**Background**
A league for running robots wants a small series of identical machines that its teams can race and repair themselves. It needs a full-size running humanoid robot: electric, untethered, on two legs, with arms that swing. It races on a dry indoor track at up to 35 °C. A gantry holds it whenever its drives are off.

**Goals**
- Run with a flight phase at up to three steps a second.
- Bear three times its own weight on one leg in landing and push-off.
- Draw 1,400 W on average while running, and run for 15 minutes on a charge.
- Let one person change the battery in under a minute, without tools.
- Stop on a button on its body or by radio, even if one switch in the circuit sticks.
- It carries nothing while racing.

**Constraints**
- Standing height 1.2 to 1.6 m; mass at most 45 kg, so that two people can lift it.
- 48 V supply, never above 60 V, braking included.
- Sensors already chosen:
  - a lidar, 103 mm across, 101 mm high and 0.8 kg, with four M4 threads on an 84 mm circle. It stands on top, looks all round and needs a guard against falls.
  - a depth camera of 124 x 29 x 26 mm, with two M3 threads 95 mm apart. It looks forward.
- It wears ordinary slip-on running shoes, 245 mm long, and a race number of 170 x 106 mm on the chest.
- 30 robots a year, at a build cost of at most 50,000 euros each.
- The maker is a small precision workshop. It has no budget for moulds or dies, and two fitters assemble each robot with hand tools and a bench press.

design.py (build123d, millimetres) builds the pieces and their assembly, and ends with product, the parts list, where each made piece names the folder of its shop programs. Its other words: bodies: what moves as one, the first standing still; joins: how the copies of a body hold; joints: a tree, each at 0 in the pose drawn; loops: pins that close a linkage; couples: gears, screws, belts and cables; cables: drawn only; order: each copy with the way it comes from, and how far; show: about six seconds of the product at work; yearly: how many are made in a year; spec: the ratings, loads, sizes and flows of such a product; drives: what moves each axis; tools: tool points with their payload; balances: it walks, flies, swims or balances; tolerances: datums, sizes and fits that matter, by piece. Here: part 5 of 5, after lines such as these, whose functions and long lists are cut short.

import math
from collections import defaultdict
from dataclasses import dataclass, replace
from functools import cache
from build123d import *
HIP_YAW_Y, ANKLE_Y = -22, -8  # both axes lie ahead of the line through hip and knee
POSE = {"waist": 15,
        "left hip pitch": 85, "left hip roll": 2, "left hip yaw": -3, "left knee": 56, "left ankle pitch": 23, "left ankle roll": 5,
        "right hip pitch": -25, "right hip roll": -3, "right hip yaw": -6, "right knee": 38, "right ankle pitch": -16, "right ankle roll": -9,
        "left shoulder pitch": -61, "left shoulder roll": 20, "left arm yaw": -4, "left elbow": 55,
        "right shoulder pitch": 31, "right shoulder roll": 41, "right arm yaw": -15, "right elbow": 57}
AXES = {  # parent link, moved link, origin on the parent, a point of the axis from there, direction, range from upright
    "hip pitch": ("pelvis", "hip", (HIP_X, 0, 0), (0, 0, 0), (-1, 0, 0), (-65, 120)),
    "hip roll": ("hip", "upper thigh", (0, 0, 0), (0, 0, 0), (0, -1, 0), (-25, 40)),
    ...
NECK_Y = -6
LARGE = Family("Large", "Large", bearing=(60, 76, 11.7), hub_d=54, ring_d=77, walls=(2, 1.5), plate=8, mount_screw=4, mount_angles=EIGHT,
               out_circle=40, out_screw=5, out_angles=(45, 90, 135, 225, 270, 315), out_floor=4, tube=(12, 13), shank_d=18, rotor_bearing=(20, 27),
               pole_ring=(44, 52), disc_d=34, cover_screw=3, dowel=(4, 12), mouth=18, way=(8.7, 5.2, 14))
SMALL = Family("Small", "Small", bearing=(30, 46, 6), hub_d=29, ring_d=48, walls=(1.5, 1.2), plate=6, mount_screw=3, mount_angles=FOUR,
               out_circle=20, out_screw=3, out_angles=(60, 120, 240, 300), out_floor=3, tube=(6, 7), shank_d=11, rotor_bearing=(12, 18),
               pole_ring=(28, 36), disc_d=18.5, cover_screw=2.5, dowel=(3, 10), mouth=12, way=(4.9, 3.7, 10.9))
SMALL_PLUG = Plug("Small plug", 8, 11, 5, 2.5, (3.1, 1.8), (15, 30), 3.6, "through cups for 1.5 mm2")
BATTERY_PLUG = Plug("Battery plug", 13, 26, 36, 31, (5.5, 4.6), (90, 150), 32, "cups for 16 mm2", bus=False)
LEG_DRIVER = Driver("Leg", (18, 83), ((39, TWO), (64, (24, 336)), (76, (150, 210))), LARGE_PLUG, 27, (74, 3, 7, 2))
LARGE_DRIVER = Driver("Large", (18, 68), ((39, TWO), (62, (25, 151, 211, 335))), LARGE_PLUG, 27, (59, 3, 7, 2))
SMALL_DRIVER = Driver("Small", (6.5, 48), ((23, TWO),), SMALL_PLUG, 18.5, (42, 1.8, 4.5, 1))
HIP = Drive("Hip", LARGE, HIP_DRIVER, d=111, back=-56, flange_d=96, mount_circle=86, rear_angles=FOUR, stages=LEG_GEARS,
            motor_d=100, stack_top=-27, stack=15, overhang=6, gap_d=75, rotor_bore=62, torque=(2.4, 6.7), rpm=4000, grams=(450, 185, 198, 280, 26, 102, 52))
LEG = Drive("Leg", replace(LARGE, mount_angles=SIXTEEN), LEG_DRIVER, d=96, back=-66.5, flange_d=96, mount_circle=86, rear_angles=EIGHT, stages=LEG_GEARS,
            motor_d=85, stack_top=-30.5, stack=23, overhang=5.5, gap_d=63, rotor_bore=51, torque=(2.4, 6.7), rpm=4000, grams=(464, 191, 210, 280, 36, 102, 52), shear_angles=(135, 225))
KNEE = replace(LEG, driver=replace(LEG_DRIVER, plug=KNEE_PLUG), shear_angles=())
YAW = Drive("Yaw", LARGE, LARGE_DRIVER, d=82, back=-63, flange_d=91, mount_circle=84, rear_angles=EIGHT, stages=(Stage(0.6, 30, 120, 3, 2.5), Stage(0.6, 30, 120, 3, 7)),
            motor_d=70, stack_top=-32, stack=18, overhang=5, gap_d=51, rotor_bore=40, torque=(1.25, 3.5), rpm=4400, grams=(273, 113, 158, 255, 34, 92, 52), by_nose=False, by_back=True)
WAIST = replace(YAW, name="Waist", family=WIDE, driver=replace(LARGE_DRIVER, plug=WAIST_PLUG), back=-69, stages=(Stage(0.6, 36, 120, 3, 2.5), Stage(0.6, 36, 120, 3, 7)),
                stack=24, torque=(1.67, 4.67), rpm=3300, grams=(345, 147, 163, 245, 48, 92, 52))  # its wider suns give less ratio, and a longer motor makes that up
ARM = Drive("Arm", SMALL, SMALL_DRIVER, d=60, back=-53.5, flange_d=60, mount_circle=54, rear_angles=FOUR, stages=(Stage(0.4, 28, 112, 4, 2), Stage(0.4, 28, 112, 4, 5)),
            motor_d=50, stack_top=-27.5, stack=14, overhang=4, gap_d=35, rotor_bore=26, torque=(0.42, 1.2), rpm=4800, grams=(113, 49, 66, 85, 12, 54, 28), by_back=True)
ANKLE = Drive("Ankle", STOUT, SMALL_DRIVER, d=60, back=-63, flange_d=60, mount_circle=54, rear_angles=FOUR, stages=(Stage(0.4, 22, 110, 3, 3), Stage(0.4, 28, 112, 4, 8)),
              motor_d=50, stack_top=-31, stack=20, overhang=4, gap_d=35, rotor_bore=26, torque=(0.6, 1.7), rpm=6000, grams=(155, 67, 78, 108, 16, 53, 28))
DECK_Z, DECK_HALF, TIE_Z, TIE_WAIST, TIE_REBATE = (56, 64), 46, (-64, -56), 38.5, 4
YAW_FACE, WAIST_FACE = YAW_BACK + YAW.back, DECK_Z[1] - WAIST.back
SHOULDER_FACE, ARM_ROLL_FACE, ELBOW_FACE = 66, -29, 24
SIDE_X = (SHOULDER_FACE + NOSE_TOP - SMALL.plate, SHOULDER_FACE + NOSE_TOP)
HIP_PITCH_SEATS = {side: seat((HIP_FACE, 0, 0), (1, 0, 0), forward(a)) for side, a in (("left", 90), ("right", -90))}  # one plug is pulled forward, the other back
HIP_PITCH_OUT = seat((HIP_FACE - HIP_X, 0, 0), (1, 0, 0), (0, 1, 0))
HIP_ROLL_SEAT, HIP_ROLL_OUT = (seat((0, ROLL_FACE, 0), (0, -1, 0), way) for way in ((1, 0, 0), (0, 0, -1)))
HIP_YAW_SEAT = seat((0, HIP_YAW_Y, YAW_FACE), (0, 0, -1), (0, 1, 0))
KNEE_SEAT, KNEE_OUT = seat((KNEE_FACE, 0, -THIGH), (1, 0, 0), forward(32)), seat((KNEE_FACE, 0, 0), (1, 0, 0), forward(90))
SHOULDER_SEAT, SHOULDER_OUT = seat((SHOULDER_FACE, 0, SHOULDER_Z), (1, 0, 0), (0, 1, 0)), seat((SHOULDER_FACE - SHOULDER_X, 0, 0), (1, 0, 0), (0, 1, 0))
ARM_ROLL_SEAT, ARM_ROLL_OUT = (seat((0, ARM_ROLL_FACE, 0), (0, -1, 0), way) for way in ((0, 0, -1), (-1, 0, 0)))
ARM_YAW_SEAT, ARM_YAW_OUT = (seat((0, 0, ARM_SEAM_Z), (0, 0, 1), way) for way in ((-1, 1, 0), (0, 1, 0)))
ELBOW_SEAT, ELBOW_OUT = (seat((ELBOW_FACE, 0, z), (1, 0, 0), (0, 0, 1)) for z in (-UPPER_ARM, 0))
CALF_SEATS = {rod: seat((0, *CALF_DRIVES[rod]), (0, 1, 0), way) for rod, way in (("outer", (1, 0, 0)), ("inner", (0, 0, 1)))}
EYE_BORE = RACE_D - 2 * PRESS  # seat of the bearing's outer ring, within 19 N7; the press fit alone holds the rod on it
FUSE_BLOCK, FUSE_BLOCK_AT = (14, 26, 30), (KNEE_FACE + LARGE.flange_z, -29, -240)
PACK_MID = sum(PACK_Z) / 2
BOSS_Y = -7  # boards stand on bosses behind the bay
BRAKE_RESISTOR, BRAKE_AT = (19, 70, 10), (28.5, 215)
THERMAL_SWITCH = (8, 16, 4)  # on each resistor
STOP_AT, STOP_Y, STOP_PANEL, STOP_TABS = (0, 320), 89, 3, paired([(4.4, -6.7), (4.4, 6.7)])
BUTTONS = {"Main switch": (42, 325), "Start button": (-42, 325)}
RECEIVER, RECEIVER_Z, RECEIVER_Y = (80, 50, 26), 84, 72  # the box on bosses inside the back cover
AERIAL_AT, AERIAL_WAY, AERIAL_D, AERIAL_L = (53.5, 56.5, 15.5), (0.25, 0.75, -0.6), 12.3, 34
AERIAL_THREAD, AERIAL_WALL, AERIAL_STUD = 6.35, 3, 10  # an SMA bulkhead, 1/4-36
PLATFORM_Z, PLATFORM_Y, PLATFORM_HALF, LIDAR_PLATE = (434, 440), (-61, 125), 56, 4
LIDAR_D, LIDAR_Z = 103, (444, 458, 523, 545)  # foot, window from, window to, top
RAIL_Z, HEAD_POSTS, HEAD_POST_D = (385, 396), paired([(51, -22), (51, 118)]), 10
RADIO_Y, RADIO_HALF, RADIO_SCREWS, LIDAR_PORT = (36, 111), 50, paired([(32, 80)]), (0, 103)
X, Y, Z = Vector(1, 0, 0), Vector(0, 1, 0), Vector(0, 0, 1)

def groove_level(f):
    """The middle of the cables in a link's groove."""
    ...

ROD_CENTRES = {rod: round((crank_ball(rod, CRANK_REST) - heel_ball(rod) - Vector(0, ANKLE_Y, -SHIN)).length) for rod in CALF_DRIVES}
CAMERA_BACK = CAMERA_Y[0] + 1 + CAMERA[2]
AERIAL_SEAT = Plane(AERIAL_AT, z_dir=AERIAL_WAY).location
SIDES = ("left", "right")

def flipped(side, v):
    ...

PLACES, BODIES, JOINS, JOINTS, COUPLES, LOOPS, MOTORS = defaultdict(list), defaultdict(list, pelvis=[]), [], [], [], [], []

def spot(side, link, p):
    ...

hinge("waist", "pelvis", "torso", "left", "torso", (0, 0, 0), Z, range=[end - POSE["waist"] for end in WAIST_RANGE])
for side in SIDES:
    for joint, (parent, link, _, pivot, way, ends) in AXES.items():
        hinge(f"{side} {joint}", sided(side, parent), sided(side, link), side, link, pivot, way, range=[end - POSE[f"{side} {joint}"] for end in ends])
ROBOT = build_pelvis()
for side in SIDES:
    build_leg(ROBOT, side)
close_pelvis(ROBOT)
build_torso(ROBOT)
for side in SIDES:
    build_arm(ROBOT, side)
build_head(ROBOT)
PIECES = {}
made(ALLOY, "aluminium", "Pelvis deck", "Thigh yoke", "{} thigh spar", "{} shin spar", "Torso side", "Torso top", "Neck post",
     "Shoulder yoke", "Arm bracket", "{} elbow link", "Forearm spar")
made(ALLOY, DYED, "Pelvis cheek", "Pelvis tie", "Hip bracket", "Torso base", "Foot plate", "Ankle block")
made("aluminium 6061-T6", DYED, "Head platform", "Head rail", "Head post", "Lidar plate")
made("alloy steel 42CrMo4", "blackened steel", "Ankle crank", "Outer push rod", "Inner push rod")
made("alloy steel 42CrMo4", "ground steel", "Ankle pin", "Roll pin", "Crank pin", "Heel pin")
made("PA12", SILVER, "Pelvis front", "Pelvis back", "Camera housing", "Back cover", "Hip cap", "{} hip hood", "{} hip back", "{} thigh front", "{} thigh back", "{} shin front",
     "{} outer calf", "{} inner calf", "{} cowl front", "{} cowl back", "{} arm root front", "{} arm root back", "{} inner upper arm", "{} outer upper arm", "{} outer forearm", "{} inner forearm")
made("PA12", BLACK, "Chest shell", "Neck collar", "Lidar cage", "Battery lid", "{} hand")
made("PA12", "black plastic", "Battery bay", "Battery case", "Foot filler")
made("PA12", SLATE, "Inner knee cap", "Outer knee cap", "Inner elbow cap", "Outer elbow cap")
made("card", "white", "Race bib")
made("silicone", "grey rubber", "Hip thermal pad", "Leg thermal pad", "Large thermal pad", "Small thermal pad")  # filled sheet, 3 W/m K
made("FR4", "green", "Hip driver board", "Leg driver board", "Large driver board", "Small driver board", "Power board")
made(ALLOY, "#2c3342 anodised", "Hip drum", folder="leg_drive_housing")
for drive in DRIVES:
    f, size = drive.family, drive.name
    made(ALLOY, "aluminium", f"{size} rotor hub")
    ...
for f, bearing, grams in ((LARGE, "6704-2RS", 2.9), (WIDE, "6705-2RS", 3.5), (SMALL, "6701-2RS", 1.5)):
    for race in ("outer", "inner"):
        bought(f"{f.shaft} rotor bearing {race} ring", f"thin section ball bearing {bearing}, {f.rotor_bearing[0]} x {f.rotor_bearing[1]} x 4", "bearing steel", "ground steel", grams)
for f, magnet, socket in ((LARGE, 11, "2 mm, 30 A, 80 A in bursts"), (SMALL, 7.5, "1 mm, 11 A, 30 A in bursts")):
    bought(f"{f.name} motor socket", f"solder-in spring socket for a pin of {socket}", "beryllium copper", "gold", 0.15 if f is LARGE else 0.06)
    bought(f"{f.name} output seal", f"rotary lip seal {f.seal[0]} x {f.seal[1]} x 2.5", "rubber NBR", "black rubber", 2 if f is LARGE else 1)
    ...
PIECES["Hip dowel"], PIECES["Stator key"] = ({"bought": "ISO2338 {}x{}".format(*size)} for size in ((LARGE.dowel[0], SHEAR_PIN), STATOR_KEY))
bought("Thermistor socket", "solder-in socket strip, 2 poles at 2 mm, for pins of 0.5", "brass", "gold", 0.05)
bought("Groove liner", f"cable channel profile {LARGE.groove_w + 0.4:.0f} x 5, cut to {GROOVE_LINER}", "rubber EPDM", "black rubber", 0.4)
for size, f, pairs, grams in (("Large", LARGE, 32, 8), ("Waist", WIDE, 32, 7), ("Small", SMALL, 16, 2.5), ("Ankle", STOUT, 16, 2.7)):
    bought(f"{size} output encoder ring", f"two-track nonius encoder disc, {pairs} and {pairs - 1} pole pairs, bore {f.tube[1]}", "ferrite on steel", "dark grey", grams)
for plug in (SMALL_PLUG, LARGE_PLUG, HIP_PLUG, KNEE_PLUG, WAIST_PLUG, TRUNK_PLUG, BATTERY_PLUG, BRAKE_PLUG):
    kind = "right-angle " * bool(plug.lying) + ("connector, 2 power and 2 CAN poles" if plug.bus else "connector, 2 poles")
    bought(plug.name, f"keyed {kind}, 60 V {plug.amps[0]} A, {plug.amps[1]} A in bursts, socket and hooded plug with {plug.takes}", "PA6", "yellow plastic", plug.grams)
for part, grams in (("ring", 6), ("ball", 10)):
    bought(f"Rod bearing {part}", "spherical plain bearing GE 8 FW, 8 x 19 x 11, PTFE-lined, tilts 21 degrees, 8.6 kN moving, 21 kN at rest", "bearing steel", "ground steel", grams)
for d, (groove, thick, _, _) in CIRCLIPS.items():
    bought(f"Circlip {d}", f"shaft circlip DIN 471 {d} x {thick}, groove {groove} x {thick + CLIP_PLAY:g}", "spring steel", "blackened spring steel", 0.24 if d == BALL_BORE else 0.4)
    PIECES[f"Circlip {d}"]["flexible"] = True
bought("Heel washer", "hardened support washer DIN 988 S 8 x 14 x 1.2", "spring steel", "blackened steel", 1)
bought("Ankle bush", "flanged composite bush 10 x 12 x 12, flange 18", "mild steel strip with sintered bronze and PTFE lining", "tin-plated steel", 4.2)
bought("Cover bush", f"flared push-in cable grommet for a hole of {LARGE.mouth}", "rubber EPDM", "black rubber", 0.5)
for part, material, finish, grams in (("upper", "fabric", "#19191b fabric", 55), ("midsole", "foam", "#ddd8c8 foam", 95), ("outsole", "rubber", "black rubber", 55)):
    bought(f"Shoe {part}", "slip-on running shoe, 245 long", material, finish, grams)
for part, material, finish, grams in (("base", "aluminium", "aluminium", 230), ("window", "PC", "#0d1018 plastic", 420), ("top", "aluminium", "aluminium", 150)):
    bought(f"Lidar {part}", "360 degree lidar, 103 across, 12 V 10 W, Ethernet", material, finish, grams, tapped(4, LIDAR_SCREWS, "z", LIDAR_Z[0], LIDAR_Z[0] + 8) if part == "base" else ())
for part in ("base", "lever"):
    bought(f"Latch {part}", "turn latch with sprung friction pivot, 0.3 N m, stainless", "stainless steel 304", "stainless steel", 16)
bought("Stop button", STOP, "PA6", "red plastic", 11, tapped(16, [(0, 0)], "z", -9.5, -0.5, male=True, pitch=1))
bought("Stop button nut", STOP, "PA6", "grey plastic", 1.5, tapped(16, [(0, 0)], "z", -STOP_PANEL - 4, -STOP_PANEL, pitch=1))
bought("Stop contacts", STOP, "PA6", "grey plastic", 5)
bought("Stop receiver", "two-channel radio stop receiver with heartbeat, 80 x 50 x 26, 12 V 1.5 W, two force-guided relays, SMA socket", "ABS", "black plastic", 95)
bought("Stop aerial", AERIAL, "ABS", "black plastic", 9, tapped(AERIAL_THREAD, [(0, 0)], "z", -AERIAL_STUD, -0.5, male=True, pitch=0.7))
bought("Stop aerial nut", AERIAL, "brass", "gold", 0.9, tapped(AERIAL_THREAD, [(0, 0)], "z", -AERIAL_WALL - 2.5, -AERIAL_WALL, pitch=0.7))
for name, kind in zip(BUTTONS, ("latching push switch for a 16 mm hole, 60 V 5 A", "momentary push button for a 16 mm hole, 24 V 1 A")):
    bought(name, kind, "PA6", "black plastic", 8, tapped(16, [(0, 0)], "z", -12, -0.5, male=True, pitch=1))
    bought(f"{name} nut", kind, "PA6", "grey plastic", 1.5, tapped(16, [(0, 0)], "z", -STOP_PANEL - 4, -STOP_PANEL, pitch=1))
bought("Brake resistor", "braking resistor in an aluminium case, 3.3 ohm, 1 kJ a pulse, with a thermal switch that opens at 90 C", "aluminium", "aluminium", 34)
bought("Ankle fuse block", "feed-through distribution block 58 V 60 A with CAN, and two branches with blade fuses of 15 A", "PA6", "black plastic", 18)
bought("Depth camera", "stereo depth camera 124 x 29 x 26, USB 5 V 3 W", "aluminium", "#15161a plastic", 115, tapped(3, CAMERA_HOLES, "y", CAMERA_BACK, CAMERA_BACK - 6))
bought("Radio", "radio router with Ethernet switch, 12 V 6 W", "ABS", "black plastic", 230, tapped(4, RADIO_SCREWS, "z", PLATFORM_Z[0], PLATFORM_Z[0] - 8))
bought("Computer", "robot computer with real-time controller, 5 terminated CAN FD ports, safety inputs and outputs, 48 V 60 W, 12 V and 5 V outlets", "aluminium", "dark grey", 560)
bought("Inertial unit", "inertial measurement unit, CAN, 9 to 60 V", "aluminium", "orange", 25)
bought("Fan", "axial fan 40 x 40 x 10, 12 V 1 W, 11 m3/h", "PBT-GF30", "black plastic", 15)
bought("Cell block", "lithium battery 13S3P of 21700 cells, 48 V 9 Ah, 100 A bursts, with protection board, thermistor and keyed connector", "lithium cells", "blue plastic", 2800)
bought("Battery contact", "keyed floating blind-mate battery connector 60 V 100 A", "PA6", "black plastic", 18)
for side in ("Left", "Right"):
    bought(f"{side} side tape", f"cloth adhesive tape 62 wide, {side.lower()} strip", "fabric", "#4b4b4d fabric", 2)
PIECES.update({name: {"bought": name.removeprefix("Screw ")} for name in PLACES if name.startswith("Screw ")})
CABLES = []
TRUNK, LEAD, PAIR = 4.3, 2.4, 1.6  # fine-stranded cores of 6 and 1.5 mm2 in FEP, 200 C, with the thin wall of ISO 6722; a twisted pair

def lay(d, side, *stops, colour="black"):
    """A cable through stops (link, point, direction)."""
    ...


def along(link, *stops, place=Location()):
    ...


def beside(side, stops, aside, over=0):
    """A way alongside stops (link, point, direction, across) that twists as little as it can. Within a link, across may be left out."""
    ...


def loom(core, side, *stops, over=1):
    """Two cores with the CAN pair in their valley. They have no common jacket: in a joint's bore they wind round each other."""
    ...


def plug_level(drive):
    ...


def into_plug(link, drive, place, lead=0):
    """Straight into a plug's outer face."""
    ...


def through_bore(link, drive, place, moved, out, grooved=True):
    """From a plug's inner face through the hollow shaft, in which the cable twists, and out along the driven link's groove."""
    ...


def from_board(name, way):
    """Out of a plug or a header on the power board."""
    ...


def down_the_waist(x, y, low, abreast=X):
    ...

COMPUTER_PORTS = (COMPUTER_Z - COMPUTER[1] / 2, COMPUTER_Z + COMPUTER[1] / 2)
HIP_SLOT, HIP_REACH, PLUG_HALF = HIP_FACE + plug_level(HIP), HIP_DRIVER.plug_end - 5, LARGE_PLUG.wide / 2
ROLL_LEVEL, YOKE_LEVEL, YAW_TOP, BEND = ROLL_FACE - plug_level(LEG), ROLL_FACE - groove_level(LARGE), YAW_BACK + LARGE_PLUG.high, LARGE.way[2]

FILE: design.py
for side, s in zip(SIDES, (-1, 1)):
    loom(TRUNK, side, (*from_board("left leg", -Z), X * s), *down_the_waist(0, 2.9 * s, 64),
         *along("pelvis", ((0, 7.9 * s, 53.3), (0, 1.2 * s, -1), X), ((0, 37 * s, 30), (0, 1.2 * s, -1), X), ((HIP_SLOT, HIP_REACH * s, PLUG_HALF), (0, 0.4 * s, -1), Y)))
    loom(TRUNK, side, *along("pelvis", ((HIP_SLOT, HIP_REACH * s, -PLUG_HALF), -Z, Y), ((0, 41 * s, -24.5), Y * -s, Z)),  # this loop lets the plug be pulled
         *through_bore("pelvis", HIP, HIP_PITCH_SEATS[side] * Rot(0, 0, -32 * s), "hip", HIP_PITCH_OUT)[1:],
         *along("hip", ((0, 25, groove_level(LARGE)), Y, X), ((0, 25 + BEND, groove_level(LARGE) + BEND), Z, X), place=HIP_PITCH_OUT),
         *along("hip", ((11.5, ROLL_LEVEL, 24.5), X, Z), ((LEG_DRIVER.plug_r, ROLL_LEVEL, PLUG_HALF), -Z, X)), over=-1)
    loom(TRUNK, side, *through_bore("hip", LEG, HIP_ROLL_SEAT, "upper thigh", HIP_ROLL_OUT),
         *along("upper thigh", ((0, YOKE_LEVEL, YAW_TOP + 2 * BEND), -Z), ((0, YOKE_LEVEL + BEND, YAW_TOP + BEND), Y),
                ((0, HIP_YAW_Y + LARGE_DRIVER.plug_r - BEND, YAW_TOP + BEND), Y), ((0, HIP_YAW_Y + LARGE_DRIVER.plug_r, YAW_TOP), -Z)), over=s)
    loom(TRUNK, side, *through_bore("upper thigh", YAW, HIP_YAW_SEAT, "thigh", HIP_YAW_SEAT, grooved=False), *along("thigh", ((15, FUSE_BLOCK_AT[1], FUSE_BLOCK_AT[2] + FUSE_BLOCK[2] / 2), -Z, Y)))
    to_knee = [*along("thigh", ((15, FUSE_BLOCK_AT[1], FUSE_BLOCK_AT[2] - FUSE_BLOCK[2] / 2), -Z, Y)),
               *along("thigh", ((0, 60, plug_level(KNEE) + BEND), -Z, X), place=KNEE_SEAT), *into_plug("thigh", KNEE, KNEE_SEAT, 5)]
    loom(TRUNK, side, *to_knee)
    for u, shin in ((1, [*along("shin", ((37, -37, -14), -Z), ((33.5, -38.5, -79), -Z)), *into_plug("shin", ANKLE, CALF_SEATS["outer"])]),
                    (-1, [*along("shin", ((34.5, -41, -14), -Z), ((28, -43, -55), (-0.5, 0, -1))), *into_plug("shin", ANKLE, CALF_SEATS["inner"], 10)])):
        aside, level = u * (PLUG_HALF + 2.6), KNEE.back - 3  # each ankle drive's lead passes the knee's plug on edge
        loom(LEAD, side, *beside(side, to_knee, aside),
             *along("thigh", ((aside, 17, level), -Y), ((7.5 * u, 7.5, level), (-0.6 * u, -1, 0)), ((2.5 * u, -1.5, level + 11), Z), place=KNEE_SEAT),
             *beside(side, through_bore("thigh", KNEE, KNEE_SEAT, "shin", KNEE_OUT)[3:] + along("shin", ((0, 26.5, groove_level(LARGE)), Y, X), place=KNEE_OUT), -2.5 * u), *shin)
    loom(LEAD, side, (*from_board("left arm", Z), X), *along("torso", ((50, 10, 190), Z), ((50, 10, 262), Z), ((10, 33.5, 321), Z)), *into_plug("torso", ARM, SHOULDER_SEAT))
    loom(LEAD, side, *through_bore("torso", ARM, SHOULDER_SEAT, "shoulder", SHOULDER_OUT, grooved=False),
         *along("shoulder", ((-61, -16, 0), (0.5, -0.9, 0)), ((-39, ARM_ROLL_FACE - groove_level(SMALL), 0), X)),
         *((link, p, -v, u) for link, p, v, u in reversed(through_bore("arm root", ARM, ARM_ROLL_SEAT, "shoulder", ARM_ROLL_OUT))), over=-1)
    loom(LEAD, side, *through_bore("upper arm", ARM, ARM_YAW_SEAT, "arm root", ARM_YAW_OUT, grooved=False), ("arm root", (0, 15, -42), (0, 1, 0.4)),
         *into_plug("arm root", ARM, ARM_ROLL_SEAT, 5), over=-1)
    loom(LEAD, side, *along("upper arm", ((0, SMALL_DRIVER.plug_r, ARM.back - SMALL_PLUG.high), -Z, X), place=ARM_YAW_SEAT), ("upper arm", (-25, 10, -166), (-0.3, -0.2, -1)),
         *into_plug("upper arm", ARM, ELBOW_SEAT, 5))
    loom(LEAD, side, (*from_board("left brake", Y), X), *along("torso", ((54, 24, 85), Z), ((54, 14, 126), (0.3, -0.1, 1)), ((69.5, 13, 156), (0.3, 0.3, 1)),
                                                               ((72, BRAKE_AT[0], BRAKE_AT[1] - BRAKE_RESISTOR[1] / 2 + 9), Z)), over=0)
    header = flipped(side, from_board("heat", Y)[1]) + X * 1.2  # the resistor's thermal switch
    lay(PAIR, side, *along("torso", (header, Y), *[((-28, 16, 118), X), ((40, 12, 132), X)] * (side == "right"), ((62, 6, 137), (1, 0, 0.8)), ((76, 20, 180), (0, 0.4, 1)),
                           ((SIDE_X[1] + BRAKE_RESISTOR[2] + THERMAL_SWITCH[2] / 2, BRAKE_AT[0], BRAKE_AT[1] - THERMAL_SWITCH[1] / 2), Z)))
    for x, colour in ((18, "red"), (20, "black")):  # fan
        lay(1.5, side, *along("torso", ((x, 75, 215), -Z), ((x, 50, 176), -Y), ((x, 30, COMPUTER_PORTS[0]), Z)), colour=colour)
for s, colour in ((1, "red"), (-1, "black")):  # battery leads of 16 mm2
    x, (_, top, _) = s * BATTERY_PLUG.pins[0], from_board("battery", Y)
    lay(7.2, "left", *along("torso", ((x, BOSS_Y + 2, PACK_MID), Y), ((x, 44, top.Z + 44), Y), ((x, 66, top.Z + 22), -Z), ((x, 44, top.Z), -Y), (top + X * x, -Y)), colour=colour)
WAIST_LEVEL = WAIST_FACE + plug_level(WAIST)
loom(LEAD, "left", (*from_board("waist", -Z), X), ("torso", (7, -6, 32), -Z), *down_the_waist(5.5, 0, 69, Y),
     *along("pelvis", ((7.5, 10, WAIST_LEVEL), Y), ((6, LARGE_DRIVER.plug_faces[0], WAIST_LEVEL), Y)), over=-1)
loom(LEAD, "left", *along("pelvis", ((0, LARGE_DRIVER.plug_faces[1], WAIST_LEVEL), Y, X), ((0, DECK_HALF, WAIST_LEVEL), Y)))  # inertial unit
lay(3, "left", *along("torso", ((-18, 22, COMPUTER_PORTS[0]), -Z), ((-17, 22, 125), -Z), ((-7.5, 22, 66), -Z), ((-7, -6, 28), -Z)), *down_the_waist(-5.5, 0, 69),
    *along("pelvis", ((-6, -10, 59), -Y), ((0, -44, 58.5), -Y), ((0, -54, 68.5), Z), ((0, -54, 74), Z), ((0, -64, 84), -Y), ((0, CAMERA_BACK, 84), -Y)))
SWITCH_LEADS, START_LEAD = ([Vector(x + dx, STOP_Y - 22, z) for dx in offsets] for (x, z), offsets in zip(BUTTONS.values(), ((2.5, -2.5), (0,))))
lay(3, "left", from_board("computer", Y), *along("torso", ((52, 40, 170), Z), ((52, 50, 300), Z), (SWITCH_LEADS[0], Y)))
for lead in (SWITCH_LEADS[1], *START_LEAD):
    lay(3, "left", *along("torso", (lead, -Y), ((0.8 * lead.X, 30, COMPUTER_PORTS[1]), -Z)))
lay(4, "left", from_board("buses", Y), *along("torso", ((38, 28, 115), Z), ((28, 22, COMPUTER_PORTS[0]), Z)))
lay(4, "left", from_board("control", Y), *along("torso", ((-36, 24, 140), Z), ((-30, 22, COMPUTER_PORTS[0]), Z)))
for s, tabs in ((1, STOP_TABS[:2]), (-1, STOP_TABS[2:])):  # a lead for each of the stop's two channels
    out, back = ((x + math.copysign(1.4, x), STOP_Y - 31, STOP_AT[1] + z) for x, z in tabs)
    lay(2.5, "left", *along("torso", (from_board("stop", Y)[1] + X * 1.5 * s, Y), ((1.5 * s - 34, 60, 180), Z), ((1.5 * s - 28, 60, 285), Z), (back, X)))
    lay(2.5, "left", *along("torso", (out, X), ((30 - 1.5 * s, 60, 285), -Z), ((32 - 1.5 * s, 59, 180), -Z), ((28 - 1.5 * s, 59, RECEIVER_Z + RECEIVER[1] / 2), -Z)))
lay(2, "left", *along("torso", ((30, RECEIVER_Y - RECEIVER[2], 70), -Y), ((42, 33, 48), (0.4, 0, -1)), ((AERIAL_SEAT * Pos(0, 0, -AERIAL_STUD)).position, AERIAL_WAY)))
lay(5, "left", *along("torso", ((0, 58, RAIL_Z[1] + 1), -Z), ((0, 58, 372), -Z), ((0, 44, 325), (0, -0.4, -1)), ((0, 26, COMPUTER_PORTS[1]), -Z)))
lay(6, "left", *along("torso", ((0, NECK_Y + 33, LIDAR_Z[3] + 10), Z), ((0, 50, 576), Y), ((0, 100, 535), (0, 0.45, -1)), ((*LIDAR_PORT, 448), -Z), ((*LIDAR_PORT, PLATFORM_Z[0]), -Z)))
for side in SIDES:
    lay(2, side, *along("torso", ((80, -84, 197), (1, 1, 0)), ((94.3, -52, 200), (0.12, 1, 0)), ((95.2, -4, 203), Y), ((82, 75, 209), (-1, 1, 0)), ((0, 88.3, 210), -X)))

# ---------------------------------------------------------------- running
STRIDE = [  # leading and trailing leg: hip pitch, knee, ankle pitch; then the elbows' further bend, and how far arms and waist have changed sides
    ((76, 68, -5), (-18, 95, -16), 18, 0.2), ((50, 108, 24), (38, 126, -14), 34, 0.5), ((0, 84, 16), (84, 104, 5), 22, 0.8)]
MIRRORED = {"waist": -POSE["waist"], **{f"{a} {joint}": POSE[f"{b} {joint}"] for a, b in (SIDES, SIDES[::-1]) for joint in AXES}}


def running(strides, seconds):
    poses = []
    for start, end, legs in ((POSE, MIRRORED, SIDES), (MIRRORED, POSE, SIDES[::-1])):
        for *angles, pump, share in STRIDE:
            poses.append({name: start[name] + (end[name] - start[name]) * share for name in POSE} |
                         {f"{side} {joint}": a for side, leg in zip(legs, angles) for joint, a in zip(("hip pitch", "knee", "ankle pitch"), leg)} |
                         {f"{side} elbow": start[f"{side} elbow"] + pump for side in SIDES})
        poses.append(end)
    return [{"move": {name: round(pose[name] - POSE[name], 1) for name in POSE}, "seconds": seconds / strides / len(poses), "steady": True} for pose in poses * strides]


product = {
    "name": "Running humanoid robot",
    "yearly": 30,  # a small racing series
    "balances": True,
    "pieces": PIECES,
    "bodies": BODIES,
    "joins": JOINS,
    "joints": JOINTS,
    "loops": LOOPS,
    "couples": COUPLES,
    "drives": MOTORS,
    "order": ROBOT.steps,
    "tolerances": {f"{rod.capitalize()} push rod": {"features": [{"at": [0, 0, z], "d": EYE_BORE, "size": "JS6", "ra": 0.8} for z in (0, length)]} for rod, length in ROD_CENTRES.items()},
    "tools": [{"on": f"{side.capitalize()} hand-1", "at": spot(side, "forearm", (-8, 0, -295)), "payload_kg": 1} for side in SIDES],  # what each arm can hold; in a race it carries nothing
    # Rails
    #   48 V pack: cell block, 9 Ah, 30 A running, 100 A bursts -> battery contact (100 A) -> two leads of 16 mm2 -> battery plug -> 80 A fuse on the power board.
    #   48 V drives: power board, behind two high-side switches in series and a precharge path -> a fuse for each trunk: legs (6 mm2, 60 A), arms and waist (1.5 mm2, 15 A).
    #     In each thigh the fuse block branches off a lead of 1.5 mm2 to each ankle drive, fused at 15 A. At 15 A such a lead makes 6 W a metre, and warms by 27 K.
    #     The computer holds the supply current to 100 A in all, 90 A a leg during a stance, and 15 A the waist, an arm or an ankle drive: peak torque up to about half speed.
    #     Over 57 V the power board's chopper switches in the two brake resistors, 2 kW together.
    #     If either is live for 0.8 s, or its thermal switch opens, the board takes the supply off both stop loops, and the high-side switches cut off the pack.
    #   48 V computer: power board, own 3 A fuse -> main switch -> computer; one lead brings its five CAN buses to the board, another its enable contacts and sense inputs.
    #   12 V, 2 A and 5 V, 1 A: the computer's outlets -> radio, lidar, fans; depth camera.
    #   12 V, 0.2 A: power board, behind a surge clamp and a damping filter -> stop loops and receiver.  12 V, 5 V and 3.3 V, 0.2 A: on each driver board, from its 48 V behind a ripple filter.
    # Each motor and its thermistor plug by their pins into the driver board inside that drive, which also reads both encoders; no joint has a brake.
    #   Leg trunk, CAN 1 left and 2 right: hip pitch (hip board) -> hip roll (leg board) -> hip yaw (large board) -> fuse block -> knee (leg board), outer and inner ankle (small boards).
    #   Arm trunk, CAN 3 left and 4 right: shoulder pitch -> shoulder roll -> arm yaw -> elbow (small boards).
    #   Waist lead, CAN 5: waist (large board) -> inertial unit.
    #   Each trunk has four cores, and its farthest plug holds the bus's 120 ohm end resistor.
    #   Lidar -> radio -> computer by Ethernet; depth camera -> computer by USB through the waist; each fan and the start button -> computer.
    #   Each high-side switch has a loop of its own through a contact of computer, stop button and stop receiver: any of them cuts all drives.
    #   The computer opens its contacts when a loop breaks. It closes them only on the start button, and only if it senses that both switches have opened.
    "cables": CABLES,
    "show": running(strides=3, seconds=6),
    "spec": {"grams": 35000, "volts": 48, "watts": 1400},
}
